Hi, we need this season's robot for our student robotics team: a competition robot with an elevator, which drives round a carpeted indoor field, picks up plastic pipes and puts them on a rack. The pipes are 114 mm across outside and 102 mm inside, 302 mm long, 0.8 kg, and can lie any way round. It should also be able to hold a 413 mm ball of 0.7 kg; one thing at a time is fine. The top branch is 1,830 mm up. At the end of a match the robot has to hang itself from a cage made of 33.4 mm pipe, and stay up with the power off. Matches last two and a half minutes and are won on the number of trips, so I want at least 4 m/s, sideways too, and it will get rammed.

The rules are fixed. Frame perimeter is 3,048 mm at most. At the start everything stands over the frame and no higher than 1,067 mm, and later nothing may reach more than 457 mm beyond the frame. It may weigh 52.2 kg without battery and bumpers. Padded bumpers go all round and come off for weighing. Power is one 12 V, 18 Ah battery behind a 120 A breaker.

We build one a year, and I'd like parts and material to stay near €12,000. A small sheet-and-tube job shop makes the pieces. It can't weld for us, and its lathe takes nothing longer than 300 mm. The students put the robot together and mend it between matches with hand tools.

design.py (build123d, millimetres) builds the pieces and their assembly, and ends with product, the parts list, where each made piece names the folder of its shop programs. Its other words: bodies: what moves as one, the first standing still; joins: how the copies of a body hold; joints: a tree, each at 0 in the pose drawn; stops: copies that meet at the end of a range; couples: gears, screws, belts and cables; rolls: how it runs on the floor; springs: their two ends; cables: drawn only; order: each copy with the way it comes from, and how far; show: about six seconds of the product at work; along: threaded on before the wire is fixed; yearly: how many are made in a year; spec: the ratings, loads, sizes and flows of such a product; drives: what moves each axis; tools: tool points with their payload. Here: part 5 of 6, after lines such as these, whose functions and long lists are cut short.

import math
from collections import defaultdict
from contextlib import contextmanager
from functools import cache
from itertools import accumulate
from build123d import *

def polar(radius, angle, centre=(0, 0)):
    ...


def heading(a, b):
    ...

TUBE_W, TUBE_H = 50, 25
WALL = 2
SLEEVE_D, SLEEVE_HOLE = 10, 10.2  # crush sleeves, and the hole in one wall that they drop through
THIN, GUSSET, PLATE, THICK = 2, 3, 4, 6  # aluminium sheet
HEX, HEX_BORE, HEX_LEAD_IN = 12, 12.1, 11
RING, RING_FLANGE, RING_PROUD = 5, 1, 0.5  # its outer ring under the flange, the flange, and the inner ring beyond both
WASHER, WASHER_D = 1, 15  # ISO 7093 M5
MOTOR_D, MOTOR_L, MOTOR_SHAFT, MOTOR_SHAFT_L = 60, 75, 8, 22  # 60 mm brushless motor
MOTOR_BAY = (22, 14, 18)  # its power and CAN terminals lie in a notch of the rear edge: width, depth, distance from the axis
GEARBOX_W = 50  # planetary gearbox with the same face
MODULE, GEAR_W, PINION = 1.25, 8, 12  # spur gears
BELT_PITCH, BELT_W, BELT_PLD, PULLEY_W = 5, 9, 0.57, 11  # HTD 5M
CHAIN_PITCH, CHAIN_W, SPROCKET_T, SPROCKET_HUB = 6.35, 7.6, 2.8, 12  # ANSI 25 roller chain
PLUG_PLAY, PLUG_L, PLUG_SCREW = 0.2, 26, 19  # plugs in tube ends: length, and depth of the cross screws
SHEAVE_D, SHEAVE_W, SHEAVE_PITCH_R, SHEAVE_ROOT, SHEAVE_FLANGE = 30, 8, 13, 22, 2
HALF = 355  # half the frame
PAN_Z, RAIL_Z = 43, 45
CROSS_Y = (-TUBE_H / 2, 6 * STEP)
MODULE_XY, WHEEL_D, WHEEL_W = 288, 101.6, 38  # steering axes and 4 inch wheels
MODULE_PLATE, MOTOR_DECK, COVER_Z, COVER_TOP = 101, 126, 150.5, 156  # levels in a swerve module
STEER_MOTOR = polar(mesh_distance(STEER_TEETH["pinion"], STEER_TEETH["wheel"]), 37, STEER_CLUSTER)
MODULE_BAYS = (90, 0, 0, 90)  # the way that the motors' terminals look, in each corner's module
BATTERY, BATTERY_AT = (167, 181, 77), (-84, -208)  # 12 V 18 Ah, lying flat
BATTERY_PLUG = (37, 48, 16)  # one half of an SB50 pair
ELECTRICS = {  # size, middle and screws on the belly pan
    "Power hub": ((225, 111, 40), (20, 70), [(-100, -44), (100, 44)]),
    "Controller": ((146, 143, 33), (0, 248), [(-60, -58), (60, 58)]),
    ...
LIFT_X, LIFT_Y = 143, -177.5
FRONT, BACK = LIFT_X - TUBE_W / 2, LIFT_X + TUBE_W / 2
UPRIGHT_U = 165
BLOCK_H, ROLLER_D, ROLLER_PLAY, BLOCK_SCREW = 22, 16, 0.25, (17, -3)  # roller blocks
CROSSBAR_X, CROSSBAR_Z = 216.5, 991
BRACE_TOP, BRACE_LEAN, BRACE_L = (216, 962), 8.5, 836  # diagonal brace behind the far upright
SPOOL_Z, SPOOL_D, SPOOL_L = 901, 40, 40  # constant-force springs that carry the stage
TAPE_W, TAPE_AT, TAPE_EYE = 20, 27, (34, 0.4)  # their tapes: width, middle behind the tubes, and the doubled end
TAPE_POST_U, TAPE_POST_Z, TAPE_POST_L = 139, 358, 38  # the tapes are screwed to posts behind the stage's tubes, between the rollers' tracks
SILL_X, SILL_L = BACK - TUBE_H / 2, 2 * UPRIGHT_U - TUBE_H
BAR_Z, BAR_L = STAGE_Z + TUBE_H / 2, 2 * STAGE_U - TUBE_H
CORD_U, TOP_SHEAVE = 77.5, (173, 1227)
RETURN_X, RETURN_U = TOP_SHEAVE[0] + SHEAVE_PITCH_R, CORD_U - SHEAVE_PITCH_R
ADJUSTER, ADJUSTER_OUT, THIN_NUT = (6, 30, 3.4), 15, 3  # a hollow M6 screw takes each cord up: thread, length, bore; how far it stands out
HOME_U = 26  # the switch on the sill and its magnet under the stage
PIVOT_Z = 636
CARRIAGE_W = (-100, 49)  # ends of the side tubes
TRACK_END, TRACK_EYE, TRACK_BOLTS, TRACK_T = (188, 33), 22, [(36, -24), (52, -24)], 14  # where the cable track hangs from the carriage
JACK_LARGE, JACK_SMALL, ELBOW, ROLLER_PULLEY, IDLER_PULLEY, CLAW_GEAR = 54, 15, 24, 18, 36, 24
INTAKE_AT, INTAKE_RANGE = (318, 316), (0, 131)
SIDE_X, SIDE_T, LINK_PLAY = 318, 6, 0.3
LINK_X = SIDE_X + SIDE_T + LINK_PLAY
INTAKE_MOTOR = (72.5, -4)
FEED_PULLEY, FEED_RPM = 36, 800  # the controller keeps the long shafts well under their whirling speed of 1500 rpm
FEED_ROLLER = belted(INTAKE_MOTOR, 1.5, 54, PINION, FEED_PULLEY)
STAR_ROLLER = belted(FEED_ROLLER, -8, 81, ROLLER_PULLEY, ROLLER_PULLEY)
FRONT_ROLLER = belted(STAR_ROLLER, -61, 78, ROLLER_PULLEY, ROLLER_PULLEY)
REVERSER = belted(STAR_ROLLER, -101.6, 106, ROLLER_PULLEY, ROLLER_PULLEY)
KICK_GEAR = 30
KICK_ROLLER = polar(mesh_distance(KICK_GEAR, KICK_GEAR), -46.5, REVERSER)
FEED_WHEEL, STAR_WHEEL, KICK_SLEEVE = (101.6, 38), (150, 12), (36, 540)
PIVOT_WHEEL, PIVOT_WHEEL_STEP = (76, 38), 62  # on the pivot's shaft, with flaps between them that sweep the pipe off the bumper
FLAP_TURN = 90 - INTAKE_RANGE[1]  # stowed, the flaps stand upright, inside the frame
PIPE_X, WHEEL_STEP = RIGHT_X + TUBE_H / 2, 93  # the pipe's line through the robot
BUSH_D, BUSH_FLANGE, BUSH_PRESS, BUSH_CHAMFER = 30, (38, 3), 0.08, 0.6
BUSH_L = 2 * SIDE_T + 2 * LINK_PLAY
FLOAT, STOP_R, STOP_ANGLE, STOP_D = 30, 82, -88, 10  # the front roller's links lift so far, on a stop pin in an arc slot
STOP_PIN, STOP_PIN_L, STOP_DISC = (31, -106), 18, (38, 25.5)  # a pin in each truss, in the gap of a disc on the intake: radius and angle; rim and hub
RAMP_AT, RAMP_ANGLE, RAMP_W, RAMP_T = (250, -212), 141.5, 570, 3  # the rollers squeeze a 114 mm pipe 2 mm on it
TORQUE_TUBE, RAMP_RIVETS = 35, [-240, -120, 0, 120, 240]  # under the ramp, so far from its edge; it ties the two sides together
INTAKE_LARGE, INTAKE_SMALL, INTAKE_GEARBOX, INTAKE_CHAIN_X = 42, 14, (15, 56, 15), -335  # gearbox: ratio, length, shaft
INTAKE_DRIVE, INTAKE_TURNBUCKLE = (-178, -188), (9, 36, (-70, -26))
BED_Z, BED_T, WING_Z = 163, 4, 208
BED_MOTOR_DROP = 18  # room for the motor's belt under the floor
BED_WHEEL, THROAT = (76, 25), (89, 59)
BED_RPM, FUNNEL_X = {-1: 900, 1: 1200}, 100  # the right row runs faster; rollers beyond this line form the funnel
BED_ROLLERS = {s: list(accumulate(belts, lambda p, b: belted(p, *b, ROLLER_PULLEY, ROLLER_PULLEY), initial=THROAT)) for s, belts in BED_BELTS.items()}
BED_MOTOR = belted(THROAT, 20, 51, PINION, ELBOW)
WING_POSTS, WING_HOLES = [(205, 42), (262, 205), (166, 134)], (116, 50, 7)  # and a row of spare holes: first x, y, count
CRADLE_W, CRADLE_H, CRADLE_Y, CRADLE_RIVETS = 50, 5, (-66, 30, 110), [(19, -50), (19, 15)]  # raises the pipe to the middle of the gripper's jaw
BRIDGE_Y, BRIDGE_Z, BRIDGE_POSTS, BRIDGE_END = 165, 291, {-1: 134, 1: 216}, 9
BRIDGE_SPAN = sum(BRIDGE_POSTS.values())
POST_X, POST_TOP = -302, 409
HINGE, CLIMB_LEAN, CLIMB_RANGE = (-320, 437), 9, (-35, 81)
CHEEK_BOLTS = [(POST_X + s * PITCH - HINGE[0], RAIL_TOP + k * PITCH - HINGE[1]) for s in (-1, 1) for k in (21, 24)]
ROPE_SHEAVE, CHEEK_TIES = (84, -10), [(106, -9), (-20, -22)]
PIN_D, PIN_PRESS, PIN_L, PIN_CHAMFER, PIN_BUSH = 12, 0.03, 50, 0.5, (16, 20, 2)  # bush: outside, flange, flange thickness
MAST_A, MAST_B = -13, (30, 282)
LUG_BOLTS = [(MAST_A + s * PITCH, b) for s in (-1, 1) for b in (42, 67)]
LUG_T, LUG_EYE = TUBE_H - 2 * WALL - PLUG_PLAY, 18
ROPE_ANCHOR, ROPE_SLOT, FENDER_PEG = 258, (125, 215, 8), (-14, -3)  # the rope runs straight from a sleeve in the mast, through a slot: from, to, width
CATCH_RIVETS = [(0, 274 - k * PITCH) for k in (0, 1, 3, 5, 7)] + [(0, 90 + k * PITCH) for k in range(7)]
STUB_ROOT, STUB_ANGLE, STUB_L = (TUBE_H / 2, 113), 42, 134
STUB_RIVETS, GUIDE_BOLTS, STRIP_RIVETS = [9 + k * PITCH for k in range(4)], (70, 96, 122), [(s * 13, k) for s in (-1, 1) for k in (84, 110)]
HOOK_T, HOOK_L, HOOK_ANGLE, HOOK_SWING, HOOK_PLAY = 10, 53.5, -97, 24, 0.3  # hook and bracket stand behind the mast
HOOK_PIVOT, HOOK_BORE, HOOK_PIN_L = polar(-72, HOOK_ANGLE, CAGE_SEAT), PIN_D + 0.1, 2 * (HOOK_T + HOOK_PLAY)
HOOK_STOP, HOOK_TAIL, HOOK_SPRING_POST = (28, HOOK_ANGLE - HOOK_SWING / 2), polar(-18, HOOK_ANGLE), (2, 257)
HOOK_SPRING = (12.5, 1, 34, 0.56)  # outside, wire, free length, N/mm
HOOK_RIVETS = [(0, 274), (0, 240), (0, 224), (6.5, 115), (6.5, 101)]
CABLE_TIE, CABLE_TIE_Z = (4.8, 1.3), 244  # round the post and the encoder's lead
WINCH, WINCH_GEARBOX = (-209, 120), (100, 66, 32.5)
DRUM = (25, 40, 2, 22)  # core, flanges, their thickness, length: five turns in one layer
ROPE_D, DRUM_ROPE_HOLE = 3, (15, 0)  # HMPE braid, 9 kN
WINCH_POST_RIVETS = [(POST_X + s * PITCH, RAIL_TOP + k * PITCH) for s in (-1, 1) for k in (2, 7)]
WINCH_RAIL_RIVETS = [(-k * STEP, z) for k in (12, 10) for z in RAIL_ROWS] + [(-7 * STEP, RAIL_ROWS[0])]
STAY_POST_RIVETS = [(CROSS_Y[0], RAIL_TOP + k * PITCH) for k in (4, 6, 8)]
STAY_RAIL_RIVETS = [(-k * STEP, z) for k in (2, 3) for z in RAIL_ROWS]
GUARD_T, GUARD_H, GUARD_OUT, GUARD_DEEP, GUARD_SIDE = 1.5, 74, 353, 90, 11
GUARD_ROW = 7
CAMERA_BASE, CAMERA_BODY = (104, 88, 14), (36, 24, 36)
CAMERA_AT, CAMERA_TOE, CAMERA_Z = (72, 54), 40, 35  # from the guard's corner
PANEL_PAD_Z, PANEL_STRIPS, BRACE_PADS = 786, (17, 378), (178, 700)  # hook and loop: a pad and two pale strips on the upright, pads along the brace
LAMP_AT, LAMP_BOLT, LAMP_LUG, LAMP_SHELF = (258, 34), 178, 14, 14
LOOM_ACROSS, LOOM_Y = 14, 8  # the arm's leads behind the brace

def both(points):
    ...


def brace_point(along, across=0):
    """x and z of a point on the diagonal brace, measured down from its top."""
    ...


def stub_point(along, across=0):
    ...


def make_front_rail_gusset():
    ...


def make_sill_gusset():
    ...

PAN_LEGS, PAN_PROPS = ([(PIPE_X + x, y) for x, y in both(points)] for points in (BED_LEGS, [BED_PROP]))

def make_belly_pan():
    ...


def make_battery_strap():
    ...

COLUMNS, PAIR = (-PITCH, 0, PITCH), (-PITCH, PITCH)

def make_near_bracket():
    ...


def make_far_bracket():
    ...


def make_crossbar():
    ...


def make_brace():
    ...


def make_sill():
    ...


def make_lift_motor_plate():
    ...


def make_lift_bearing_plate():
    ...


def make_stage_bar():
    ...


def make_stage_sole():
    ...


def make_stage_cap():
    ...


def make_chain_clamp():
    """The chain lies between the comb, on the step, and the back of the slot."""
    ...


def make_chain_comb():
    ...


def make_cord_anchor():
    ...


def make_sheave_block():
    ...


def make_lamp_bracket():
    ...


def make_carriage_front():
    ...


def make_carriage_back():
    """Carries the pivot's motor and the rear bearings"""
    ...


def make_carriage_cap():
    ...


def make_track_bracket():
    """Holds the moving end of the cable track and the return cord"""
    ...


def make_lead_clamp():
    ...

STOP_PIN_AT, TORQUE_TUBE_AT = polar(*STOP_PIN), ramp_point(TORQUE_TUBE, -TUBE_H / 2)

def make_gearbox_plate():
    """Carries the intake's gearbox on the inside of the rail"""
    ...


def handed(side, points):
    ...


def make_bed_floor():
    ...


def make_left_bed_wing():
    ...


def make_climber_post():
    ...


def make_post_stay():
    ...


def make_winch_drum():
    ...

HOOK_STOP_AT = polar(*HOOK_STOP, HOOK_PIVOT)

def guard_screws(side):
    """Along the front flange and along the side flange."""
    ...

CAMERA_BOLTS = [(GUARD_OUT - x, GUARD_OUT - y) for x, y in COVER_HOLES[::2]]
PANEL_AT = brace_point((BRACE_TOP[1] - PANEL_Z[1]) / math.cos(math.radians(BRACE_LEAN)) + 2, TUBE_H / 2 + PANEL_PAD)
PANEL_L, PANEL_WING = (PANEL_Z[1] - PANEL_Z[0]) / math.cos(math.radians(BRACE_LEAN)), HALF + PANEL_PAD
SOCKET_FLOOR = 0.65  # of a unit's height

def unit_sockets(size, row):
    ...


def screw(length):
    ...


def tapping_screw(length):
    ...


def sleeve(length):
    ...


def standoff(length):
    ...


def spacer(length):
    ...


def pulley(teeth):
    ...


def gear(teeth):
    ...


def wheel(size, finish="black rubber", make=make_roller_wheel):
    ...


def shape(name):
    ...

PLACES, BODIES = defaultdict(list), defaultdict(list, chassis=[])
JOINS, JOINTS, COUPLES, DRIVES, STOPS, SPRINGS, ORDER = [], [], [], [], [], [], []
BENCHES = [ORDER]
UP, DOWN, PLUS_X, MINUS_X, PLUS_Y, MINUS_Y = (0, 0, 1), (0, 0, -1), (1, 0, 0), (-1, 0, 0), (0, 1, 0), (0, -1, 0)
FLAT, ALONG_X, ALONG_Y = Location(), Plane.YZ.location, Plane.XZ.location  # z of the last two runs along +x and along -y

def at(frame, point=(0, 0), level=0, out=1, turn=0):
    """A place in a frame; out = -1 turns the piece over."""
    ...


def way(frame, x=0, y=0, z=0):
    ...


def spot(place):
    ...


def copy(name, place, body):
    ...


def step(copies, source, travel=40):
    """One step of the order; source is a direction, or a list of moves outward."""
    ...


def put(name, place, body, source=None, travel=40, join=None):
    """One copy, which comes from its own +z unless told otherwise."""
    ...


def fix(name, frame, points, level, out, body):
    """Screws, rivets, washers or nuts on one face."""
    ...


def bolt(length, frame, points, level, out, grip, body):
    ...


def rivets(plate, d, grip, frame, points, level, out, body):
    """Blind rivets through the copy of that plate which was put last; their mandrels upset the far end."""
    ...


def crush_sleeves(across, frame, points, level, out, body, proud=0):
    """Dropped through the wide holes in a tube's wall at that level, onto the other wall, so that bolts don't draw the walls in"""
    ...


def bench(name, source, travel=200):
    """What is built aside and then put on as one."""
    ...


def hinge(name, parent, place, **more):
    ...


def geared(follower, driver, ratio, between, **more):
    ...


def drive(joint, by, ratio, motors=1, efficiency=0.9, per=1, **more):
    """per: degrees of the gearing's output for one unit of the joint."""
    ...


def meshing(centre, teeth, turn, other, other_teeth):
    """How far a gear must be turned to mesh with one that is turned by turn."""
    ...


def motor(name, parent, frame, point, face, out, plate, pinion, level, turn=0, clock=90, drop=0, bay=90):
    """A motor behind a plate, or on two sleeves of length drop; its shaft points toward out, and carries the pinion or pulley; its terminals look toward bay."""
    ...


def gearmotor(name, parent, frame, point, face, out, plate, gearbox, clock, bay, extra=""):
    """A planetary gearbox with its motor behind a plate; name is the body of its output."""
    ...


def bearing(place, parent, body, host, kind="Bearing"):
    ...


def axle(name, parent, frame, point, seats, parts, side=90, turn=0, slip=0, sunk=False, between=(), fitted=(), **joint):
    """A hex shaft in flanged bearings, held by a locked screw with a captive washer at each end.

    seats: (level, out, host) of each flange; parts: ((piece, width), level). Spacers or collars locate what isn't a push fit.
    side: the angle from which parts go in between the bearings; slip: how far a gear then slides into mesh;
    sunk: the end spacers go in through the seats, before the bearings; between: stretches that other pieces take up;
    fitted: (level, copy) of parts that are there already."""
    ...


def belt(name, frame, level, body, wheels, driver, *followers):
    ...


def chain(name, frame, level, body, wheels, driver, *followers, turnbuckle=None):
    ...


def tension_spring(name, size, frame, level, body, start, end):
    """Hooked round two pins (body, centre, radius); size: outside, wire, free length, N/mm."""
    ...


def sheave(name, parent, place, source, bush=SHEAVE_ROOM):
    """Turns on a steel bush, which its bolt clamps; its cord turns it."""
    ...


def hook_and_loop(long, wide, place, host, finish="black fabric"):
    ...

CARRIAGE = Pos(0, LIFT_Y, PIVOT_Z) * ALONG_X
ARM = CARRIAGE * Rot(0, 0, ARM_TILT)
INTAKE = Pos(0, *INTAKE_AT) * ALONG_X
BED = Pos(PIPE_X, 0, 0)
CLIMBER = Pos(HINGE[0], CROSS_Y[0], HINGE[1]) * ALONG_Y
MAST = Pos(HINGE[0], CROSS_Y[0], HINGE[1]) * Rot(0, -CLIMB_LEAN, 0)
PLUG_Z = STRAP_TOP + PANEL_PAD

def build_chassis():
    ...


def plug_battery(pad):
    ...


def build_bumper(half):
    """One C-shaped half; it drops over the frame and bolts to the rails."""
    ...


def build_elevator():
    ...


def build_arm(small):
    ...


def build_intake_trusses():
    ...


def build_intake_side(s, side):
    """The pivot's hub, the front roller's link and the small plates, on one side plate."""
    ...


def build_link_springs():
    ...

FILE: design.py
def build_intake(truss_seats):
    body, face, inner_ring = "intake", SIDE_X + SIDE_T, RING + RING_PROUD
    motor_belt, front_belt, feed_belt, gears = face + 4.5, SIDE_X + BUSH_L + BUSH_FLANGE[1] + 3.5, 0.5 - SIDE_X, SIDE_X - 0.5 - GEAR_W
    kick_belt, pivot_belt = gears - PULLEY_W, feed_belt + PULLEY_W
    row = lambda piece, count, pitch: [(piece, PIPE_X + (k - (count - 1) / 2) * pitch - piece[1] / 2) for k in range(count)]
    pair = lambda a, b: ((a, ROLLER_PULLEY), (b, ROLLER_PULLEY))
    with bench("intake", [[0, *polar(-70, STOP_PIN[1])], [0, 200, 0]]):
        tube = at(INTAKE, TORQUE_TUBE_AT, turn=RAMP_ANGLE - 180)
        put("Torque tube", tube, body)
        for s in (-1, 1):
            put("Tube plug", at(tube, level=s * SIDE_X, out=s), body)
        fix(screw(10), tube * ALONG_Y, [(x, s * (SIDE_X - PLUG_SCREW)) for x in PAIR for s in (-1, 1)], TUBE_H / 2, 1, body)
        ramp = at(INTAKE, RAMP_AT, turn=RAMP_ANGLE) * Plane((0, 0, 0), (0, 0, -1), (0, -1, 0)).location
        put("Ramp", ramp, body)
        rivets("Ramp", 4, RAMP_T + WALL, ramp, [(x, TORQUE_TUBE) for x in RAMP_RIVETS], RAMP_T, 1, body)
        sides = {s: put("Intake side", at(INTAKE, level=level), body, (s, 0, 0)) for s, level in ((-1, -face), (1, SIDE_X))}
        star_seats, feed_seats, front_seats = zip(*(build_intake_side(s, side) for s, side in sides.items()))
        build_link_springs()
        put(spacer(pivot_belt + face + GUSSET - inner_ring), at(INTAKE, level=inner_ring - face - GUSSET, turn=FLAP_TURN), "pivot roller")
        by, pinion = motor("intake roller rotor", body, INTAKE, INTAKE_MOTOR, SIDE_X, 1, SIDE_T + GUSSET, "Motor pulley", motor_belt)
        seats = [(s * face, s, side) for s, side in sides.items()]
        feed_in, feed_out, to_pivot, *_ = axle("feed roller", body, INTAKE, FEED_ROLLER, feed_seats, [
            (pulley(FEED_PULLEY), motor_belt), (pulley(ROLLER_PULLEY), feed_belt), (pulley(ROLLER_PULLEY), pivot_belt), *row(wheel(FEED_WHEEL), 4, WHEEL_STEP)], sunk=True)
        star_in, to_kick, to_front, *_ = axle("star roller", body, INTAKE, STAR_ROLLER, star_seats, [
            (pulley(ROLLER_PULLEY), feed_belt), (pulley(ROLLER_PULLEY), kick_belt), (pulley(ROLLER_PULLEY), front_belt), *row(("Star wheel", STAR_WHEEL[1]), 6, WHEEL_STEP)], sunk=True)
        front_in, *_ = axle("front roller", "links", INTAKE, FRONT_ROLLER, front_seats, [(pulley(ROLLER_PULLEY), front_belt), *row(wheel(FEED_WHEEL), 5, WHEEL_STEP)], -20)
        kick_in, reverse = axle("reverser", body, INTAKE, REVERSER, seats, [(pulley(ROLLER_PULLEY), kick_belt), (gear(KICK_GEAR), gears)], -90, sunk=True)
        kick_gear, _ = axle("kick roller", body, INTAKE, KICK_ROLLER, seats, [(gear(KICK_GEAR), gears), (("Kick sleeve", KICK_SLEEVE[1]), -KICK_SLEEVE[1] / 2)],
                            heading(REVERSER, KICK_ROLLER), meshing(REVERSER, KICK_GEAR, 0, KICK_ROLLER, KICK_GEAR), sunk=True)
        belt("Intake motor belt", INTAKE, motor_belt, body, ((INTAKE_MOTOR, PINION), (FEED_ROLLER, FEED_PULLEY)), ("feed roller", feed_in), ("intake roller rotor", pinion))
        belt("Star roller belt", INTAKE, feed_belt, body, pair(FEED_ROLLER, STAR_ROLLER), ("feed roller", feed_out), ("star roller", star_in))
        belt("Front roller belt", INTAKE, front_belt, "links", pair(STAR_ROLLER, FRONT_ROLLER), ("star roller", to_front), ("front roller", front_in))
        belt("Kick roller belt", INTAKE, kick_belt, body, pair(STAR_ROLLER, REVERSER), ("star roller", to_kick), ("reverser", kick_in))
    geared("kick roller", "reverser", -1, [kick_gear, reverse])
    drive("feed roller", by, FEED_PULLEY / PINION, speed=6 * FEED_RPM)
    hinge("links", body, at(INTAKE, STAR_ROLLER, LINK_X), range=[0, FLOAT])
    hinge(body, "chassis", INTAKE, range=INTAKE_RANGE)  # it swings on the shaft of the pivot roller, which turns in the trusses
    hubs = SPROCKET_T / 2 - INTAKE_CHAIN_X + inner_ring
    pivot_in, *_ = axle("pivot roller", "chassis", INTAKE, (0, 0), truss_seats, [
        (pulley(ROLLER_PULLEY), pivot_belt), *row(wheel(PIVOT_WHEEL), 3, PIVOT_WHEEL_STEP), *row(("Flap wheel", STAR_WHEEL[1]), 2, PIVOT_WHEEL_STEP)],
        turn=FLAP_TURN, sunk=True, between=[(-hubs, pivot_belt), (face + GUSSET - inner_ring, hubs)], on=body)
    belt("Pivot roller belt", INTAKE, pivot_belt, body, pair(FEED_ROLLER, (0, 0)), ("feed roller", to_pivot), ("pivot roller", pivot_in))
    chain("Intake chain", INTAKE, INTAKE_CHAIN_X, "chassis", (((0, 0), INTAKE_LARGE, 0), (INTAKE_DRIVE, INTAKE_SMALL, 0)), (body, "Intake sprocket-1"), ("intake drive", f"Sprocket {INTAKE_SMALL}T-1"),
          turnbuckle=INTAKE_TURNBUCKLE)


def build_bed_side(s, side, floor):
    """Four upright rollers on one motor; the controller backs a row up for a moment if it stalls."""
    body, top, proud = "chassis", BED_Z + BED_T, RING_FLANGE + RING_PROUD
    over, under = top + 3.5, BED_Z - proud - PULLEY_W
    (motor_at, bridge_post), rollers, posts = handed(s, [BED_MOTOR, (BRIDGE_POSTS[s], BRIDGE_Y)]), handed(s, BED_ROLLERS[s]), handed(s, WING_POSTS)
    step([copy(standoff(WING_Z - top), at(BED, p, top), body) for p in posts], UP)
    fix(screw(12), BED, posts, BED_Z, -1, body)
    by, pinion = motor(f"{side} bed rotor", body, BED, motor_at, BED_Z - BED_MOTOR_DROP, 1, BED_T, "Motor pulley", under, drop=BED_MOTOR_DROP, bay=90 + 90 * s)
    with bench(f"{side} wing", UP, 40):
        wing = put(f"{side.capitalize()} bed wing", at(BED, level=WING_Z), body)
        put(standoff(BRIDGE_Z + TUBE_H - WALL - WING_Z - BED_T), at(BED, bridge_post, WING_Z + BED_T), body)
        fix(screw(12), BED, [bridge_post], WING_Z, -1, body)
    fix(screw(12), BED, posts, WING_Z + BED_T, 1, body)
    joints, pulleys = [f"{side} bed roller {k}" for k in (1, 2, 3, 4)], []
    for k, (joint, p) in enumerate(zip(joints, rollers)):
        below = [(pulley(ROLLER_PULLEY if k else ELBOW), under)] if k < 3 else []
        above = [(wheel(BED_WHEEL), WING_Z + BED_T + proud)] if abs(p[0]) > FUNNEL_X else []  # in the funnel a second wheel meets the pipe's middle
        pulleys.append(axle(joint, body, BED, p, [(BED_Z, -1, floor), (WING_Z + BED_T, 1, wing)], [(pulley(ROLLER_PULLEY), over), *below, (wheel(BED_WHEEL), over + PULLEY_W), *above], 90 + 60 * s))
    belt(f"{side.capitalize()} bed motor belt", BED, under, body, ((rollers[0], ELBOW), (motor_at, PINION)), (joints[0], pulleys[0][1]), (f"{side} bed rotor", pinion))
    for k, name in enumerate(("inner", "middle", "outer")):
        belt(f"{side.capitalize()} {name} bed belt", BED, under if k % 2 else over, body, tuple((p, ROLLER_PULLEY) for p in rollers[k:k + 2]), *((joints[n], pulleys[n][k % 2]) for n in (k, k + 1)))
    drive(joints[0], by, ELBOW / PINION, speed=6 * BED_RPM[s])


def build_bed():
    body, top = "chassis", BED_Z + BED_T
    step([copy(standoff(BED_Z - RAIL_Z), at(FLAT, p, RAIL_Z), body) for p in PAN_PROPS], UP, 130)
    fix(screw(12), FLAT, PAN_PROPS, PAN_Z, -1, body)
    with bench("roller bed", UP, 200):
        floor = put("Bed floor", at(BED, level=BED_Z), body)
        step([copy(standoff(BED_Z - RAIL_Z), at(FLAT, p, RAIL_Z), body) for p in PAN_LEGS], DOWN)
        fix(screw(12), FLAT, PAN_LEGS, top, 1, body)
        for s, side in ((-1, "left"), (1, "right")):
            build_bed_side(s, side, floor)
        put("Cradle", at(BED, level=top), body)
        rivets("Cradle", 4, CRADLE_H + BED_T, BED, both(CRADLE_RIVETS), top + CRADLE_H, 1, body)
        bridge = put("Bridge", Pos(PIPE_X - BRIDGE_POSTS[-1] + BRIDGE_SPAN / 2, BRIDGE_Y, BRIDGE_Z + TUBE_H / 2) * ALONG_X, body, UP)
        fix(screw(12), BED, [(s * x, BRIDGE_Y) for s, x in BRIDGE_POSTS.items()], BRIDGE_Z + TUBE_H, 1, body)
        put("Pipe sensor", Pos(PIPE_X, BRIDGE_Y + TUBE_H / 2, BRIDGE_Z + TUBE_H / 2) * Rot(-90, 0, 0), body, join=(bridge, "glue"))
    fix(screw(12), FLAT, PAN_LEGS, PAN_Z, -1, body)


# ---------------------------------------------------------------- climber
ROPE_LEVER = 63  # the mean; it grows from 38 mm with the arm out to 98 mm where the robot hangs
WINCH_PER_DEGREE = ROPE_LEVER / ((DRUM[0] + ROPE_D) / 2)


def build_climber_post():
    body = "chassis"
    put("Post stay", at(ALONG_X, level=TUBE_H - HALF), body, UP, 80)
    rivets("Post stay", 5, GUSSET + WALL, ALONG_X, STAY_RAIL_RIVETS, TUBE_H - HALF + GUSSET, 1, body)
    put("Climber post", Pos(POST_X, CROSS_Y[0]), body, PLUS_X)
    rivets("Post stay", 4, GUSSET + WALL, ALONG_X, STAY_POST_RIVETS, TUBE_H - HALF, -1, body)
    def rivet_on(level, out):
        rivets("Winch plate", 4, GUSSET + WALL, ALONG_Y, WINCH_POST_RIVETS, level, out, body)
        rivets("Winch plate", 5, GUSSET + WALL, ALONG_Y, WINCH_RAIL_RIVETS, level, out, body)
    with bench("winch", [[0, -40, 0], [0, 0, 150]]):
        put("Winch plate", at(ALONG_Y, level=TUBE_H), body)
        by, _ = gearmotor("winch", body, ALONG_Y, WINCH, TUBE_H + GUSSET, -1, GUSSET, WINCH_GEARBOX, 135, 60, ", servo-released ratchet")
        put(spacer(1), at(ALONG_Y, WINCH, TUBE_H - 0.5), "winch", PLUS_Y)
        put("Winch drum", at(ALONG_Y, WINCH, TUBE_H - 0.5 - DRUM[3]), "winch", PLUS_Y)
    rivet_on(TUBE_H + GUSSET, 1)
    plate = put("Winch plate", at(ALONG_Y, level=-GUSSET), body, PLUS_Y, 20)
    rivet_on(-GUSSET, -1)
    bearing(at(ALONG_Y, WINCH, -GUSSET, -1), body, "winch", plate)
    end = TUBE_H + GUSSET - WINCH_GEARBOX[2]
    fix("Shaft screw", ALONG_Y, [WINCH], end, -1, "winch")
    COUPLES.append({"follows": "winch", "drive": "climber", "ratio": WINCH_PER_DEGREE, "cable": True})
    drive("climber", by, WINCH_GEARBOX[0] * WINCH_PER_DEGREE, efficiency=0.7, brake=True)  # the brake is a ratchet, and holds one way


def build_cage_hook(side):
    body, hook, back = "climber", "cage hook", MAST_A + TUBE_W / 2
    face = back + HOOK_T
    outer = back + HOOK_PIN_L
    with bench("hook bracket", way(side, z=1), 40):
        bracket = put("Hook bracket", at(side, level=back), body)
        put("Hook pin", at(side, HOOK_PIVOT, back), body, join=(bracket, "press"))
    rivets("Hook bracket", 5, HOOK_T + WALL, side, HOOK_RIVETS + [stub_point(s) for s in STUB_RIVETS], face, 1, body)
    place, tail = at(side, HOOK_PIVOT, face + HOOK_PLAY), (HOOK_PIVOT[0] + HOOK_TAIL[0], HOOK_PIVOT[1] + HOOK_TAIL[1])
    pawl = put("Cage hook", place, hook)
    fix("Shaft screw", side, [HOOK_PIVOT], outer, 1, body)
    posts = [(HOOK_STOP_AT, face, round(outer - face, 1), 20, body), (HOOK_SPRING_POST, face, 25, 35, body), (tail, outer - HOOK_PLAY, 15, 25, hook)]  # sleeve and screw
    stop, *_ = [put(sleeve(long), at(side, p, level), carrier) for p, level, long, _, carrier in posts]
    step([tension_spring("Hook spring", HOOK_SPRING, side, face + 18, body, (body, HOOK_SPRING_POST, SLEEVE_D / 2), (hook, tail, SLEEVE_D / 2))], way(side, z=1))
    for p, level, long, length, carrier in posts:
        fix("Washer", side, [p], level + long, 1, carrier)
        fix(screw(length), side, [p], level + long + WASHER, 1, carrier)
    hinge(hook, body, place, range=[-HOOK_SWING, 0])
    STOPS.extend({"joint": hook, "at": angle, "between": [pawl, stop]} for angle in (-HOOK_SWING, 0))


def build_climber():
    body, h, face = "climber", TUBE_H / 2, MAST_A - TUBE_W / 2
    cheeks = {}
    tie = copy("Cable tie", Pos(POST_X, CROSS_Y[0], CABLE_TIE_Z), "chassis")
    BENCHES[-1].append({"put": [tie], "in_place": "tied"})
    JOINS.append([tie, "Climber post-1", "tie"])
    crush_sleeves(TUBE_H, CLIMBER, CHEEK_BOLTS, -h, -1, "chassis")
    for s in (-1, 1):
        with bench(f"cheek {(s + 3) // 2}", (0, -s, 0), 30):
            cheeks[s] = put("Hinge cheek", at(CLIMBER, level=h if s > 0 else -h - PLATE), "chassis")
            put("Hinge bush", at(CLIMBER, level=s * h, out=-s), "chassis", join=(cheeks[s], "press"))
    sheave("rope sheave", "chassis", at(CLIMBER, ROPE_SHEAVE), UP, TUBE_H)
    step([copy(sleeve(TUBE_H), at(CLIMBER, p, -h), "chassis") for p in CHEEK_TIES], DOWN)
    bolt(40, CLIMBER, CHEEK_BOLTS + CHEEK_TIES + [ROPE_SHEAVE], h + PLATE, 1, TUBE_H + 2 * PLATE, "chassis")
    across, side = MAST * ALONG_Y, MAST * ALONG_X
    stub = MAST * Pos(MAST_A, *STUB_ROOT) * Rot(STUB_ANGLE - 90, 0, 0)
    with bench("climbing arm", way(MAST, z=1), 60):
        put("Climber mast", MAST * Pos(MAST_A), body)
        crush_sleeves(TUBE_H, across, [(MAST_A, ROPE_ANCHOR)], -h, -1, body)
        lug = put("Hinge lug", at(across, level=-LUG_T / 2), body, way(MAST, z=-1), 60)
        fix(screw(20), across, LUG_BOLTS, h, 1, body)
        put("Climber stub", stub, body, PLUS_Y)
        crush_sleeves(TUBE_W, side, [stub_point(s) for s in GUIDE_BOLTS], face, -1, body)
        for name in ("Catch frame", "Cage guide"):
            put(name, at(side, level=face - GUSSET), body, way(MAST, x=-1))
        rivets("Catch frame", 5, GUSSET + WALL, side, CATCH_RIVETS + [stub_point(s) for s in STUB_RIVETS], face - GUSSET, -1, body)
        bolt(60, side, [stub_point(s) for s in GUIDE_BOLTS], face - GUSSET, -1, GUSSET + TUBE_W, body)
        put("Guide strip", at(stub * ALONG_Y, level=h), body)
        rivets("Guide strip", 4, GUSSET + WALL, stub * ALONG_Y, STRIP_RIVETS, h + GUSSET, 1, body)
        put("Mast fender", at(across, (MAST_A, ROPE_ANCHOR), -h, -1), body)
        put("Washer", at(across, (MAST_A, ROPE_ANCHOR), -h - 20, -1), body)
        bolt(55, across, [(MAST_A, ROPE_ANCHOR)], h, 1, TUBE_H + 20 + WASHER, body)
        build_cage_hook(side)
    end = h + PLATE + 0.3
    pin = put("Hinge pin", at(across, level=end - PIN_L), body, travel=PIN_L + 10, join=(lug, "press"))
    put("Hinge cap", at(across, level=end), body)
    fix(screw(12), across, [(0, 0)], end + GUSSET, 1, body)
    case, hub = step([copy("Shaft encoder", at(CLIMBER, level=-h - PLATE, out=-1), "chassis"), copy("Shaft encoder hub", at(CLIMBER, level=-end, out=-1), body)], PLUS_Y)
    JOINS.extend([[case, cheeks[-1], "glue"], [hub, pin, "clamp"]])
    hinge(body, "chassis", CLIMBER, range=CLIMB_RANGE, after={"arm": -180})  # the robot climbs with its arm up


# ---------------------------------------------------------------- cameras and side panel
def build_cameras():
    for s, side in ((-1, "Left"), (1, "Right")):
        frame, mirrored = Pos(s * GUARD_OUT, -GUARD_OUT, COVER_TOP), lambda points: [(-s * x, y) for x, y in points]
        front, flank = guard_screws(s)
        with bench(f"{side.lower()} camera", UP, 60):
            put(f"{side} camera mount", frame, "chassis")
            put("Camera", at(frame, *mirrored([CAMERA_AT]), CAMERA_Z, turn=-s * CAMERA_TOE), "chassis")
            fix(screw(16), frame, mirrored([CAMERA_AT]), CAMERA_Z - 10, -1, "chassis")
        fix(screw(20), frame, mirrored(CAMERA_BOLTS), CAMERA_BASE[2], 1, "chassis")
        put(f"{side} guard", frame, "chassis", travel=90)
        fix(tapping_screw(16), frame * ALONG_Y, mirrored([(x, GUARD_ROW) for x in front]), 0, 1, "chassis")
        fix(tapping_screw(16), frame * ALONG_X, [(y, GUARD_ROW) for y in flank], 0, s, "chassis")


def build_panel(upright, brace, lean):
    pads = [hook_and_loop(100, 48, at(ALONG_Y, (LIFT_X, PANEL_PAD_Z), HALF), upright)]
    pads += [hook_and_loop(56, 18, at(ALONG_Y, (LIFT_X + s * PANEL_STRIPS[0], PANEL_STRIPS[1]), HALF), upright, "white fabric") for s in (-1, 1)]
    pads += [hook_and_loop(60, 22, at(lean * ALONG_X, (0, -s), TUBE_H / 2), brace) for s in BRACE_PADS]
    panel = put("Side panel", Pos(PANEL_AT[0], -PANEL_WING, PANEL_AT[1]) * Rot(0, -BRACE_LEAN, 0), "chassis", (0.7, -0.7, 0.1), 60)
    JOINS.extend([panel, pad, "glue"] for pad in pads)  # hook and loop, which peels off


def build_robot():
    plug_pad = build_chassis()
    small, *panel_on = build_elevator()
    build_bed()
    build_cameras()
    truss_seats = build_intake_trusses()
    build_arm(small)
    for half in (0, 1):
        build_bumper(half)
    build_intake(truss_seats)
    build_climber()
    build_panel(*panel_on)
    plug_battery(plug_pad)


build_robot()

# ================================================================ cables and cords
# Supply: the 12 V 18 Ah battery feeds the power hub through its plug and the 120 A main breaker, in 6 AWG. The breaker is the
# stop button and cuts every drive; the controller also disables all drives when the radio link is lost.
# Rails from the hub, all 12 V:
#   17 x 40 A breaker, 10 AWG (80 A peak): 4 wheel, 4 steering, 2 lift, 2 bed motors; pivot, gripper, intake pivot, intake roller, winch
#   3 x 10 A fuse, 18 AWG: controller, radio, vision computer (5 V for the two cameras, over USB)
#   8 x 2 A fuse, 22 AWG, from the middle row: gyro, 4 module encoders, pivot encoder, 2 pipe sensors
# Rails from the controller: 5 V 2 A and a digital input each for home switch and climber encoder; 6 V for the ratchet's servo; 12 V for the lamp.
# Each motor has its driver and rotor encoder in its can. The CAN bus is one chain without spurs, 1 Mbit/s and about 24 m long: from the
# controller (120 ohm) through every motor and fused sensor, out along each loom and back, to the hub's terminator (120 ohm).
# The lift is zeroed on its home switch
CABLES = []
POWER = [(4, "red rubber", -2.1, 0), (4, "black rubber", 2.1, 0)]  # diameter, finish and place in the bundle
LIGHT_LEADS = [(2, "red rubber", -1.1, 0), (2, "black rubber", 1.1, 0)]
SIGNAL = [(3, "black rubber", 0, 0)]  # thin cores in one sheath
CAN_D, CAN_OUT, CAN_BACK, SENSOR_PAIR = 1.8, (-1, 2.9), (1, 2.9), (0, -3)  # their places in a loom; each twisted pair is drawn as one wire


def stations(path, radius=16):
    """A path with rounded corners; a point lies on the chassis unless it names its body."""
    (body, start), *rest = [(p[0], Vector(p[1])) if isinstance(p[0], str) else ("chassis", Vector(p)) for p in path]
    ahead = (rest[0][1] - start).normalized()
    across = ahead.cross(Vector(0, 1, 0) if abs(ahead.Y) < 0.9 else Vector(0, 0, 1)).normalized()
    found = [(body, start, ahead, across)]
    for (body, corner), (_, after) in zip(rest, rest[1:]):
        onward = (after - corner).normalized()
        angle = ahead.get_angle(onward)
        leg = min(radius * math.tan(math.radians(angle / 2)), (corner - found[-1][1]).length - 0.5, 0.6 * (after - corner).length)
        found.append((body, corner - ahead * leg, ahead, across))
        if angle > 1:
            ahead, across = onward, across.rotate(Axis((0, 0, 0), ahead.cross(onward)), angle)
            found.append((body, corner + ahead * leg, ahead, across))
    return found + [(*rest[-1], ahead, across)]


def strand(loom, a=0, b=0, sense=1):
    """One wire at its place in a bundle; sense = -1 runs it backward."""
    return [[body, [round(v, 2) for v in p + u * a + t.cross(u) * b], [round(sense * v, 3) for v in t]] for body, p, t, u in loom[::sense]]


def cable(d, finish, through):
    CABLES.append({"d": d, "finish": finish, "through": through})


def lay(wires, path, radius=16):
    for d, finish, a, b in wires:
        cable(d, finish, strand(stations(path, radius), a, b))


def single(d, finish):
    return [(d, finish, 0, 0)]


def socket(unit, row, number, height):
    """Straight up out of a socket, to that height; row -1 is the front one."""
    size, (x, y), _ = ELECTRICS[unit]
    u, v = unit_sockets(size, row)[number]
    return [(x + u, y + v, RAIL_Z + SOCKET_FLOOR * size[2]), (x + u, y + v, height)]


front, fused, rear = (lambda number, height=100, row=row: socket("Power hub", row, number, height) for row in (-1, 0, 1))


def on(body, frame, *points):
    return [(body, spot(frame * Pos(p))) for p in points]


def to_motor(name, number=1, lead_in=50):
    """Square into the terminals of that copy."""
    body = next(body for body, copies in BODIES.items() if f"{name}-{number}" in copies)
    return on(body, PLACES[name][number - 1], *((0, r, MOTOR_BAY[1] / 2 - MOTOR_L) for r in (lead_in, MOTOR_BAY[2])))


def by_brace(along, across, y):
    x, z = brace_point(along, across)
    return x, y, z

def module_looms(k, to_wheel, to_steering, fuse):
    """The encoder's leads leave the steering motor's loom just before its terminals."""
    corner = Rot(0, 0, 90 * k) * Pos(-MODULE_XY, -MODULE_XY)
    to_encoder = on("chassis", corner, *((*p, COVER_Z - 3.2) for p in (polar(50, MODULE_BAYS[k], STEER_MOTOR), (0, 60), (0, 13))))
    return [(POWER, to_wheel + to_motor("Module motor", 2 * k + 1)), (POWER, to_steering + to_motor("Module motor", 2 * k + 2), (fuse, 1, to_encoder))]


def arm_looms():
    """The leads of pivot and gripper go up the brace to the crossbar, and hang from there in the cable track."""
    fixed, moving, low = (CROSSBAR_X, -182), (TRACK_END[0], LIFT_Y + TRACK_END[1]), 345
    radius = math.dist(fixed, moving) / 2 - 0.5
    track = lambda dx: [("stage", (fixed[0] + dx, fixed[1] + dx, low)), ("stage", (moving[0] + dx, moving[1] + dx, low))]
    lay(single(28, "black plastic"), [(*fixed, CROSSBAR_Z - TUBE_W / 2), *track(0), ("carriage", (*moving, PIVOT_Z + TRACK_BOLTS[0][1] - TRACK_T / 2))], radius)  # a linked track
    def riser(number, height, side, top):
        leave, under, dx = 104 + 10 * side, CROSSBAR_Z - TUBE_W / 2 - 6, 3 * side
        brace = [by_brace(730, side * LOOM_ACROSS, LOOM_Y), by_brace(leave + 14, side * LOOM_ACROSS, LOOM_Y), by_brace(leave - 12, 24, LOOM_Y), by_brace(leave - 36, 22, -36)]
        crossbar = [(fixed[0] + 2 * dx, -66 - 12 * side, under), (fixed[0] + 1.6 * dx, fixed[1] + dx, under)]
        return front(number, height) + [(222 + 5 * side, 23.5, height), (300 + 10 * side, 20, height + 20), *brace, *crossbar, *track(dx), ("carriage", (moving[0] + dx, moving[1] + dx, PIVOT_Z + top))]
    pivot = riser(7, 122, 1, 52) + on("carriage", CARRIAGE, (0, 52, 170), (-53, 55.5, 170), (-53, 55.5, 90), (-84, 16, 90)) + to_motor("Motor", 3)
    gripper = riser(6, 131, -1, 4) + on("carriage", CARRIAGE, (0, 0, 170), (0, 0, 140)) + on("arm", ARM, (0, 0, 12.5), (-25, -7, 12.5), (-66, -14, 16), (-58, -48, -8)) + to_motor("Motor", 6, 48)
    to_reader = on("carriage", CARRIAGE, (-30, 48, 172), (-38, 25.5, 160), (-12, 25.5, 160))
    to_sensor = on("arm", ARM, (-4.5, -30, 12.5), (-4.5, -332, 12.5), (-52, -325, 20))  # inside the right tube, away from the jackshaft
    return [(POWER, pivot, (7, 5, to_reader)), (POWER, gripper, (6, 5, to_sensor))]


def wire_bus():
    """looms: (supply wires, path) in the order of the CAN chain, and for a sensor on the way (its fuse, the points that it stops short of, its branch)."""
    bridge, post = (BRIDGE_Y + TUBE_H / 2 + 5, BRIDGE_Z + TUBE_H / 2), PIPE_X + BRIDGE_POSTS[1] + 12
    looms = [
        *module_looms(2, rear(6, 108) + [(56, 226, 108), (90, 232, 100), (130, 250, 58)], rear(7, 106) + [(80, 178, 106), (140, 206, 100), (170, 206, 58)], 8),
        (POWER, rear(8, 124) + [(130, 136, 124), (306, 146, 124), (308, 160, 240), (300, 268, 300), *on("intake", INTAKE, (0, 40, 270)), *to_motor("Motor", 7)]),
        (POWER, rear(9, 102) + [(118, BED_MOTOR[1], 102), *to_motor("Motor", 5, 42)]),
        (LIGHT_LEADS, fused(10, 136) + [(130, 132, 136), (298, 140, 136), (298, 150, 222), (post, BRIDGE_Y, 222), (post, *bridge), (PIPE_X + 15, *bridge)]),
        *module_looms(1, front(8, 113) + [(212, 23.5, 113), (212, -70, 113), (250, -84, 104), (250, -162, 104)], front(9, 105) + [(198, 23.5, 105), (198, -60, 105), (200, -110, 58)], 9),
        *arm_looms(),
        *((POWER, front(5 - k, 106) + [(40 - 12 * k, -100, 106), (40 - 12 * k, -118, 131), *to_motor("Motor", 2 - k, 46)]) for k in (0, 1)),
        (LIGHT_LEADS, fused(3, 112) + socket("Gyro", 1, 0, 112)[::-1]),
        (POWER, front(3, 126) + [(-16, -78, 122), (-120, -112, 142), *to_motor("Winch motor", 1, 60)]),
        *module_looms(0, front(2, 106) + [(-44, -40, 106), (-60, -85, 104), (-104, -102, 100), (-136, -109, 58), (-200, -109, 58)],
                      front(1, 116) + [(-52, -30, 116), (-100, -98, 112), (-130, -106, 80), (-250, -108, 76)], 0),
        (POWER, rear(0, 102) + [(-80, BED_MOTOR[1], 102), *to_motor("Motor", 4, 48)]),
        (POWER, rear(1, 128) + [(-110, 50, 128), (-202, 50, 128), *to_motor("Intake motor")]),
        *module_looms(3, rear(2, 106) + [(-40, 178, 106), (-130, 206, 100), (-170, 206, 58)], rear(3, 108) + [(-22, 226, 108), (-70, 232, 100), (-120, 250, 58)], 1)]
    pairs = ("yellow rubber", "green rubber")
    hops, back = [], strand(stations(socket("Controller", -1, 4, 100)))
    for wires, path, *sensor in looms:
        lay(wires, path)
        loom = stations(path)[2:]
        hops.append(back + strand(loom, *CAN_OUT))
        for fuse, short, branch in sensor:
            loom, hop = stations(path[:-short] + branch)[2:], stations(path[:-short - 2:-1] + branch)
            loom, spur = loom[:-2 * len(branch)], loom[-2 * len(branch):]
            hops.append(strand(hop[:-len(spur)], *CAN_BACK) + strand(spur, -2.1))
            cable(2.4, "black rubber", strand(stations(fused(fuse, 90))) + strand(loom, *SENSOR_PAIR) + strand(spur))
        back = (strand(spur, 2.1, sense=-1) if sensor else []) + strand(loom, *CAN_BACK, sense=-1)
    for k, through in enumerate(hops + [back + strand(stations(fused(4, 90)), sense=-1)]):
        cable(CAN_D, pairs[k % 2], through)


def wire_supply():
    z = PLUG_Z + BATTERY_PLUG[2] / 2
    plus, minus = ([(BATTERY_AT[0] + BATTERY[0] / 2 - 6, BATTERY_AT[1] + s * (BATTERY[1] / 2 - 14), h) for h in (RAIL_Z + BATTERY[2] - 16, z)] for s in (1, -1))
    plug = lambda half, pole, lead: [(BATTERY_AT[0] + 8 * pole, BATTERY_AT[1] + half * (BATTERY_PLUG[1] + d), z) for d in (0, lead)]
    lay(single(7, "red rubber"), plus + [(-44, -150, z), (-44, -290, z), *plug(-1, 1, 34)[::-1]], 22)
    lay(single(7, "black rubber"), minus + [(-8, -318, z), *plug(-1, -1, 60)[::-1]], 22)
    lay(single(7, "red rubber"), plug(1, 1, 30) + [(22, -24, 140), (100, 12, 140), (230, 36, 140), *socket("Main breaker", -1, 0, 140)[::-1]], 24)
    lay(single(7, "red rubber"), socket("Main breaker", 1, 0, 112) + [(226, 130, 112), (140, 130, 112), *rear(10, 112)[::-1]], 22)
    lay(single(7, "black rubber"), plug(1, -1, 24) + [(-74, -108, 146), (-56, -40, 142), (-20, 0, 140), *front(10, 132)[::-1]], 24)
    lay(LIGHT_LEADS, front(0, 104) + [(-80, -30, 104), *socket("Vision computer", 1, 3, 104)[::-1]])
    lay(LIGHT_LEADS, rear(4, 104) + socket("Controller", -1, 3, 104)[::-1])
    lay(LIGHT_LEADS, rear(5, 130) + [(130, 128, 130), (234, 126, 130), (234, 50, 116), *socket("Radio", 1, 0, 116)[::-1]])


def wire_controller():
    to_controller = lambda row, number, height: socket("Controller", row, number, height)[::-1]
    lay(single(4, "blue rubber"), socket("Radio", 1, 1, 118) + [(242, 144, 118), *to_controller(-1, 5, 118)])
    lay(single(4, "blue rubber"), socket("Vision computer", 1, 2, 138) + [(-108, 20, 138), (-100, 110, 138), *to_controller(-1, 1, 138)])
    lay(SIGNAL, [(SILL_X - 8, LIFT_Y + HOME_U + 10, 97), (108, -98, 98), (76, -80, 98), (100, 0, 118), (108, 110, 118), *to_controller(-1, 6, 118)])  # home switch
    lay(SIGNAL, [(HINGE[0], 12, HINGE[1] - 18), (HINGE[0], 16, 360), (POST_X, 1.6, 320), (POST_X, 1.6, 220), (POST_X, 14, 138), (-116, 16, 138), (-112, 120, 138), *to_controller(-1, 0, 138)])
    lay(SIGNAL, [(WINCH[0] + GEARBOX_W / 2, -50, 132), (-150, -50, 132), (-116, 20, 122), (-116, 126, 122), (-60, 200, 122), *to_controller(1, 2, 122)])  # the ratchet's servo
    camera = lambda s: [(*polar(r, 90 - s * CAMERA_TOE, (s * (GUARD_OUT - CAMERA_AT[0]), CAMERA_AT[1] - GUARD_OUT)), COVER_TOP + CAMERA_Z + 18) for r in (CAMERA_BODY[1] / 2, 42)]
    lay(single(4, "black rubber"), camera(-1) + [(-308, -160, 166), (-270, -89, 158), *socket("Vision computer", -1, 1, 158)[::-1]])
    lay(single(4, "black rubber"), camera(1) + [(308, -160, 166), (248, -40, 153), (248, 10, 153), (-90, 10, 153), *socket("Vision computer", 1, 1, 153)[::-1]])
    lay(LIGHT_LEADS, [(*LAMP_AT, 763), (*LAMP_AT, 735), by_brace(280, 0, 20), by_brace(740, 0, 20), (310, 40, 132), (240, 156, 132), (70, 200, 132), *to_controller(1, 4, 132)])


def rig():
    cord, y, r = single(3, "grey fabric"), LIFT_Y + CORD_U, SHEAVE_PITCH_R
    over, under, knot = TOP_SHEAVE[1] + r, BAR_Z - r, ADJUSTER_OUT + THIN_NUT + 4
    lay(cord, [(RETURN_X, y, CROSSBAR_Z + 7), ("stage", (RETURN_X, y, over)), ("stage", (RETURN_X - 2 * r, y, over)),
               ("carriage", (RETURN_X - 2 * r, y, PIVOT_Z + CARRIAGE_W[1] + BLOCK_H - knot))], r)  # lifts the carriage
    lay(cord, [(RETURN_X, y, CROSSBAR_Z - 7), ("stage", (RETURN_X, y, under)), ("stage", (RETURN_X, y - 2 * r, under)),
               ("carriage", (RETURN_X, y - 2 * r, PIVOT_Z + TRACK_BOLTS[0][1] + TRACK_T / 2 + knot))], r)  # pulls it down
    for s in (-1, 1):  # the flat tapes of the constant-force springs, from roll to eye
        lay(single(1, "stainless steel"), [(BACK + TAPE_AT, LIFT_Y + s * (UPRIGHT_U - SPOOL_D / 2 - 0.5), SPOOL_Z),
                                           ("stage", (BACK + TAPE_AT, LIFT_Y + s * (TAPE_POST_U + (HEX + TAPE_EYE[1]) / 2), TAPE_POST_Z + TAPE_EYE[0] - 9))])
    drum_x, guide = WINCH[0] - (DRUM[0] + ROPE_D) / 2, (HINGE[0] + ROPE_SHEAVE[0], HINGE[1] + ROPE_SHEAVE[1])
    lay(single(ROPE_D, "grey fabric"), [("winch", (drum_x, CROSS_Y[0], WINCH[1])), (guide[0] + r, CROSS_Y[0], guide[1] + 3.5),
                                        *on("climber", MAST, (MAST_A + 2, 0, ROPE_ANCHOR - SLEEVE_D / 2))], r)  # spliced round the sleeve in the mast
    tie = (HINGE[0] + CHEEK_TIES[1][0] - 5, 7, HINGE[1] + CHEEK_TIES[1][1])
    lay(single(3, "black rubber"), on("climber", MAST * ALONG_X, (62, 84, MAST_A - TUBE_W / 2 - 1.5)) + [(HINGE[0] - 30, 22, HINGE[1] + 10), tie], 40)  # elastic: swings the arm out


wire_supply()
wire_bus()
wire_controller()
rig()

if __name__ == "__main__":
    assembly = Compound(children=[
        PLACES["Belly pan"][0] * make_belly_pan(),  # Belly pan-1
        *[place * shape("Frame rail") for place in PLACES["Frame rail"]],  # Frame rail
        *[place * shape("Sleeve 48") for place in PLACES["Sleeve 48"]],  # Sleeve 48
        *[place * shape("Corner buffer") for place in PLACES["Corner buffer"]],  # Corner buffer
        *[place * shape("Cross rail") for place in PLACES["Cross rail"]],  # Cross rail
        *[place * shape("Upright strap") for place in PLACES["Upright strap"]],  # Upright strap
        *[place * shape("Rivet 5 grip 5") for place in PLACES["Rivet 5 grip 5"]],  # Rivet 5 grip 5
        PLACES["Sill"][0] * make_sill(),  # Sill-1
        *[place * shape("Sleeve 23") for place in PLACES["Sleeve 23"]],  # Sleeve 23
        PLACES["Lift bearing plate"][0] * make_lift_bearing_plate(),  # Lift bearing plate-1
        *[place * shape("Standoff 43") for place in PLACES["Standoff 43"]],  # Standoff 43
        *[place * shape("Screw M5x40") for place in PLACES["Screw M5x40"]],  # Screw M5x40
        PLACES["Lift motor plate"][0] * make_lift_motor_plate(),  # Lift motor plate-1
        *[place * shape("Motor") for place in PLACES["Motor"]],  # Motor
        *[place * shape("Rotor") for place in PLACES["Rotor"]],  # Rotor
        *[place * shape("Screw M5x12") for place in PLACES["Screw M5x12"]],  # Screw M5x12
        *[place * shape("Motor pinion") for place in PLACES["Motor pinion"]],  # Motor pinion
        *[place * shape("Bearing outer ring") for place in PLACES["Bearing outer ring"]],  # Bearing outer ring
        *[place * shape("Bearing inner ring") for place in PLACES["Bearing inner ring"]],  # Bearing inner ring
        *[place * shape("Hex spacer 3.5") for place in PLACES["Hex spacer 3.5"]],  # Hex spacer 3.5
        *[place * shape("Gear 60T") for place in PLACES["Gear 60T"]],  # Gear 60T
        *[place * shape("Shaft collar") for place in PLACES["Shaft collar"]],  # Shaft collar
        PLACES["Hex shaft 95.5"][0] * shape("Hex shaft 95.5"),  # Hex shaft 95.5-1
        *[place * shape("Shaft screw") for place in PLACES["Shaft screw"]],  # Shaft screw
        *[place * shape("Hex spacer 2.5") for place in PLACES["Hex spacer 2.5"]],  # Hex spacer 2.5
        PLACES["Sprocket 16T"][0] * shape("Sprocket 16T"),  # Sprocket 16T-1
        PLACES["Front rail gusset"][0] * make_front_rail_gusset(),  # Front rail gusset-1
        PLACES["Sill gusset"][0] * make_sill_gusset(),  # Sill gusset-1
        *[place * shape("Rivet 5 grip 4") for place in PLACES["Rivet 5 grip 4"]],  # Rivet 5 grip 4
        *[place * shape("Rear rail gusset") for place in PLACES["Rear rail gusset"]],  # Rear rail gusset
        *[place * shape("Rubber stop 7") for place in PLACES["Rubber stop 7"]],  # Rubber stop 7
        PLACES["Home sensor"][0] * shape("Home sensor"),  # Home sensor-1
        *[place * shape("Standoff 25") for place in PLACES["Standoff 25"]],  # Standoff 25
        *[place * shape("Stop hose") for place in PLACES["Stop hose"]],  # Stop hose
        PLACES["Post stay"][0] * make_post_stay(),  # Post stay-1
        PLACES["Climber post"][0] * make_climber_post(),  # Climber post-1
        *[place * shape("Rivet 4 grip 5") for place in PLACES["Rivet 4 grip 5"]],  # Rivet 4 grip 5
        *[place * shape("Winch plate") for place in PLACES["Winch plate"]],  # Winch plate
        PLACES["Winch gearbox"][0] * shape("Winch gearbox"),  # Winch gearbox-1
        PLACES["Winch gearbox output"][0] * shape("Winch gearbox output"),  # Winch gearbox output-1
        PLACES["Winch motor"][0] * shape("Winch motor"),  # Winch motor-1
        PLACES["Winch rotor"][0] * shape("Winch rotor"),  # Winch rotor-1
        *[place * shape("Hex spacer 1") for place in PLACES["Hex spacer 1"]],  # Hex spacer 1
        PLACES["Winch drum"][0] * make_winch_drum(),  # Winch drum-1
        PLACES["Gearbox plate"][0] * make_gearbox_plate(),  # Gearbox plate-1
        PLACES["Intake gearbox"][0] * shape("Intake gearbox"),  # Intake gearbox-1
        PLACES["Intake gearbox output"][0] * shape("Intake gearbox output"),  # Intake gearbox output-1
        PLACES["Intake motor"][0] * shape("Intake motor"),  # Intake motor-1
        PLACES["Intake rotor"][0] * shape("Intake rotor"),  # Intake rotor-1
        PLACES["Sprocket 14T"][0] * shape("Sprocket 14T"),  # Sprocket 14T-1
        *[place * shape("Rivet 5 grip 6") for place in PLACES["Rivet 5 grip 6"]],  # Rivet 5 grip 6
        *[place * shape("Module frame") for place in PLACES["Module frame"]],  # Module frame
        *[place * shape("Module cover") for place in PLACES["Module cover"]],  # Module cover
        *[place * shape("Module bearing") for place in PLACES["Module bearing"]],  # Module bearing
        *[place * shape("Module encoder") for place in PLACES["Module encoder"]],  # Module encoder
        *[place * shape("Module fork") for place in PLACES["Module fork"]],  # Module fork
        *[place * shape("Module wheel") for place in PLACES["Module wheel"]],  # Module wheel
        *[place * shape("Module tread") for place in PLACES["Module tread"]],  # Module tread
        *[place * shape("Bevel shaft") for place in PLACES["Bevel shaft"]],  # Bevel shaft
        *[place * shape("Centre gear") for place in PLACES["Centre gear"]],  # Centre gear
        *[place * shape("Drive idler") for place in PLACES["Drive idler"]],  # Drive idler
        *[place * shape("Steering cluster") for place in PLACES["Steering cluster"]],  # Steering cluster
        *[place * shape("Module motor") for place in PLACES["Module motor"]],  # Module motor
        *[place * shape("Drive rotor") for place in PLACES["Drive rotor"]],  # Drive rotor
        *[place * shape("Steering rotor") for place in PLACES["Steering rotor"]],  # Steering rotor
        *[place * shape("Screw M5x60") for place in PLACES["Screw M5x60"]],  # Screw M5x60
        PLACES["Power hub"][0] * shape("Power hub"),  # Power hub-1
        *[place * shape("Screw M5x10") for place in PLACES["Screw M5x10"]],  # Screw M5x10
        PLACES["Controller"][0] * shape("Controller"),  # Controller-1
        PLACES["Main breaker"][0] * shape("Main breaker"),  # Main breaker-1
        PLACES["Radio"][0] * shape("Radio"),  # Radio-1
        PLACES["Vision computer"][0] * shape("Vision computer"),  # Vision computer-1
        PLACES["Gyro"][0] * shape("Gyro"),  # Gyro-1
        PLACES["Battery"][0] * shape("Battery"),  # Battery-1
        PLACES["Battery strap"][0] * make_battery_strap(),  # Battery strap-1
        PLACES["Battery pad"][0] * shape("Battery pad"),  # Battery pad-1
        *[place * shape("Strap liner") for place in PLACES["Strap liner"]],  # Strap liner
        PLACES["Hook and loop 96x37"][0] * shape("Hook and loop 96x37"),  # Hook and loop 96x37-1
        *[place * shape("Upright") for place in PLACES["Upright"]],  # Upright
        *[place * shape("Upright foot") for place in PLACES["Upright foot"]],  # Upright foot
        PLACES["Stage sole"][0] * make_stage_sole(),  # Stage sole-1
        PLACES["Stage bar"][0] * make_stage_bar(),  # Stage bar-1
        PLACES["Home magnet"][0] * shape("Home magnet"),  # Home magnet-1
        *[place * shape("Stage tube") for place in PLACES["Stage tube"]],  # Stage tube
        *[place * shape("Tape post") for place in PLACES["Tape post"]],  # Tape post
        *[place * shape("Roller block") for place in PLACES["Roller block"]],  # Roller block
        *[place * shape("Block rollers") for place in PLACES["Block rollers"]],  # Block rollers
        *[place * shape("Tube plug") for place in PLACES["Tube plug"]],  # Tube plug
        *[place * shape("Rubber stop 4") for place in PLACES["Rubber stop 4"]],  # Rubber stop 4
        PLACES["Chain clamp"][0] * make_chain_clamp(),  # Chain clamp-1
        PLACES["Sleeve 60.6"][0] * shape("Sleeve 60.6"),  # Sleeve 60.6-1
        PLACES["Screw M5x80"][0] * shape("Screw M5x80"),  # Screw M5x80-1
        *[place * shape("Washer") for place in PLACES["Washer"]],  # Washer
        *[place * shape("Sheave bush 8.8") for place in PLACES["Sheave bush 8.8"]],  # Sheave bush 8.8
        *[place * shape("Sheave") for place in PLACES["Sheave"]],  # Sheave
        *[place * shape("Lock nut") for place in PLACES["Lock nut"]],  # Lock nut
        PLACES["Carriage front"][0] * make_carriage_front(),  # Carriage front-1
        *[place * shape("Carriage tube") for place in PLACES["Carriage tube"]],  # Carriage tube
        *[place * shape("Rivet 4 grip 6") for place in PLACES["Rivet 4 grip 6"]],  # Rivet 4 grip 6
        PLACES["Carriage cap"][0] * make_carriage_cap(),  # Carriage cap-1
        *[place * shape("Cord adjuster") for place in PLACES["Cord adjuster"]],  # Cord adjuster
        *[place * shape("Thin nut") for place in PLACES["Thin nut"]],  # Thin nut
        *[place * shape("Screw M5x16") for place in PLACES["Screw M5x16"]],  # Screw M5x16
        PLACES["Rubber stop 8"][0] * shape("Rubber stop 8"),  # Rubber stop 8-1
        *[place * shape("Standoff 32") for place in PLACES["Standoff 32"]],  # Standoff 32
        PLACES["Lead clamp"][0] * make_lead_clamp(),  # Lead clamp-1
        *[place * shape("Screw M5x20") for place in PLACES["Screw M5x20"]],  # Screw M5x20
        PLACES["Carriage back"][0] * make_carriage_back(),  # Carriage back-1
        PLACES["Pivot encoder reader"][0] * shape("Pivot encoder reader"),  # Pivot encoder reader-1
        PLACES["Track bracket"][0] * make_track_bracket(),  # Track bracket-1
        *[place * shape("Hub bearing outer ring") for place in PLACES["Hub bearing outer ring"]],  # Hub bearing outer ring
        *[place * shape("Hub bearing inner ring") for place in PLACES["Hub bearing inner ring"]],  # Hub bearing inner ring
        *[place * shape("Hex spacer 6") for place in PLACES["Hex spacer 6"]],  # Hex spacer 6
        *[place * shape("Hex spacer 15") for place in PLACES["Hex spacer 15"]],  # Hex spacer 15
        PLACES["Hex shaft 59.9"][0] * shape("Hex shaft 59.9"),  # Hex shaft 59.9-1
        PLACES["Hex spacer 4.9"][0] * shape("Hex spacer 4.9"),  # Hex spacer 4.9-1
        PLACES["Sprocket 15T"][0] * shape("Sprocket 15T"),  # Sprocket 15T-1
        PLACES["Gear 20T"][0] * shape("Gear 20T"),  # Gear 20T-1
        PLACES["Hex shaft 53.5"][0] * shape("Hex shaft 53.5"),  # Hex shaft 53.5-1
        PLACES["Stage cap"][0] * make_stage_cap(),  # Stage cap-1
        PLACES["Sheave block"][0] * make_sheave_block(),  # Sheave block-1
        *[place * shape("Screw M5x25") for place in PLACES["Screw M5x25"]],  # Screw M5x25
        *[place * shape("Screw M5x30") for place in PLACES["Screw M5x30"]],  # Screw M5x30
        *[place * shape("Lift stop") for place in PLACES["Lift stop"]],  # Lift stop
        *[place * shape("Top buffer") for place in PLACES["Top buffer"]],  # Top buffer
        *[place * shape("Rivet 5 grip 12") for place in PLACES["Rivet 5 grip 12"]],  # Rivet 5 grip 12
        *[place * shape("Spring spool") for place in PLACES["Spring spool"]],  # Spring spool
        *[place * shape("Spring roll") for place in PLACES["Spring roll"]],  # Spring roll
        *[place * shape("Spring eye") for place in PLACES["Spring eye"]],  # Spring eye
        *[place * shape("Screw M5x8") for place in PLACES["Screw M5x8"]],  # Screw M5x8
        PLACES["Crossbar"][0] * make_crossbar(),  # Crossbar-1
        PLACES["Cord anchor"][0] * make_cord_anchor(),  # Cord anchor-1
        PLACES["Idler sprocket"][0] * shape("Idler sprocket"),  # Idler sprocket-1
        PLACES["Idler sprocket stud"][0] * shape("Idler sprocket stud"),  # Idler sprocket stud-1
        *[place * shape("Screw M5x35") for place in PLACES["Screw M5x35"]],  # Screw M5x35
        PLACES["Near bracket"][0] * make_near_bracket(),  # Near bracket-1
        PLACES["Far bracket"][0] * make_far_bracket(),  # Far bracket-1
        PLACES["Brace"][0] * make_brace(),  # Brace-1
        *[place * shape("Brace foot") for place in PLACES["Brace foot"]],  # Brace foot
        PLACES["Lamp bracket"][0] * make_lamp_bracket(),  # Lamp bracket-1
        *[place * shape("Insert") for place in PLACES["Insert"]],  # Insert
        PLACES["Status lamp"][0] * shape("Status lamp"),  # Status lamp-1
        PLACES["Lamp nut"][0] * shape("Lamp nut"),  # Lamp nut-1
        PLACES["Lift chain"][0] * shape("Lift chain"),  # Lift chain-1
        PLACES["Chain comb"][0] * make_chain_comb(),  # Chain comb-1
        *[place * shape("Standoff 118") for place in PLACES["Standoff 118"]],  # Standoff 118
        PLACES["Bed floor"][0] * make_bed_floor(),  # Bed floor-1
        *[place * shape("Standoff 41") for place in PLACES["Standoff 41"]],  # Standoff 41
        *[place * shape("Sleeve 18") for place in PLACES["Sleeve 18"]],  # Sleeve 18
        *[place * shape("Motor pulley") for place in PLACES["Motor pulley"]],  # Motor pulley
        PLACES["Left bed wing"][0] * make_left_bed_wing(),  # Left bed wing-1
        *[place * shape("Standoff 102") for place in PLACES["Standoff 102"]],  # Standoff 102
        *[place * shape("Hex spacer 2") for place in PLACES["Hex spacer 2"]],  # Hex spacer 2
        *[place * shape("Pulley 18T") for place in PLACES["Pulley 18T"]],  # Pulley 18T
        *[place * shape("Wheel 76x25") for place in PLACES["Wheel 76x25"]],  # Wheel 76x25
        *[place * shape("Hex shaft 63") for place in PLACES["Hex shaft 63"]],  # Hex shaft 63
        *[place * shape("Pulley 24T") for place in PLACES["Pulley 24T"]],  # Pulley 24T
        *[place * shape("Hex shaft 88") for place in PLACES["Hex shaft 88"]],  # Hex shaft 88
        *[place * shape("Hex shaft 77") for place in PLACES["Hex shaft 77"]],  # Hex shaft 77
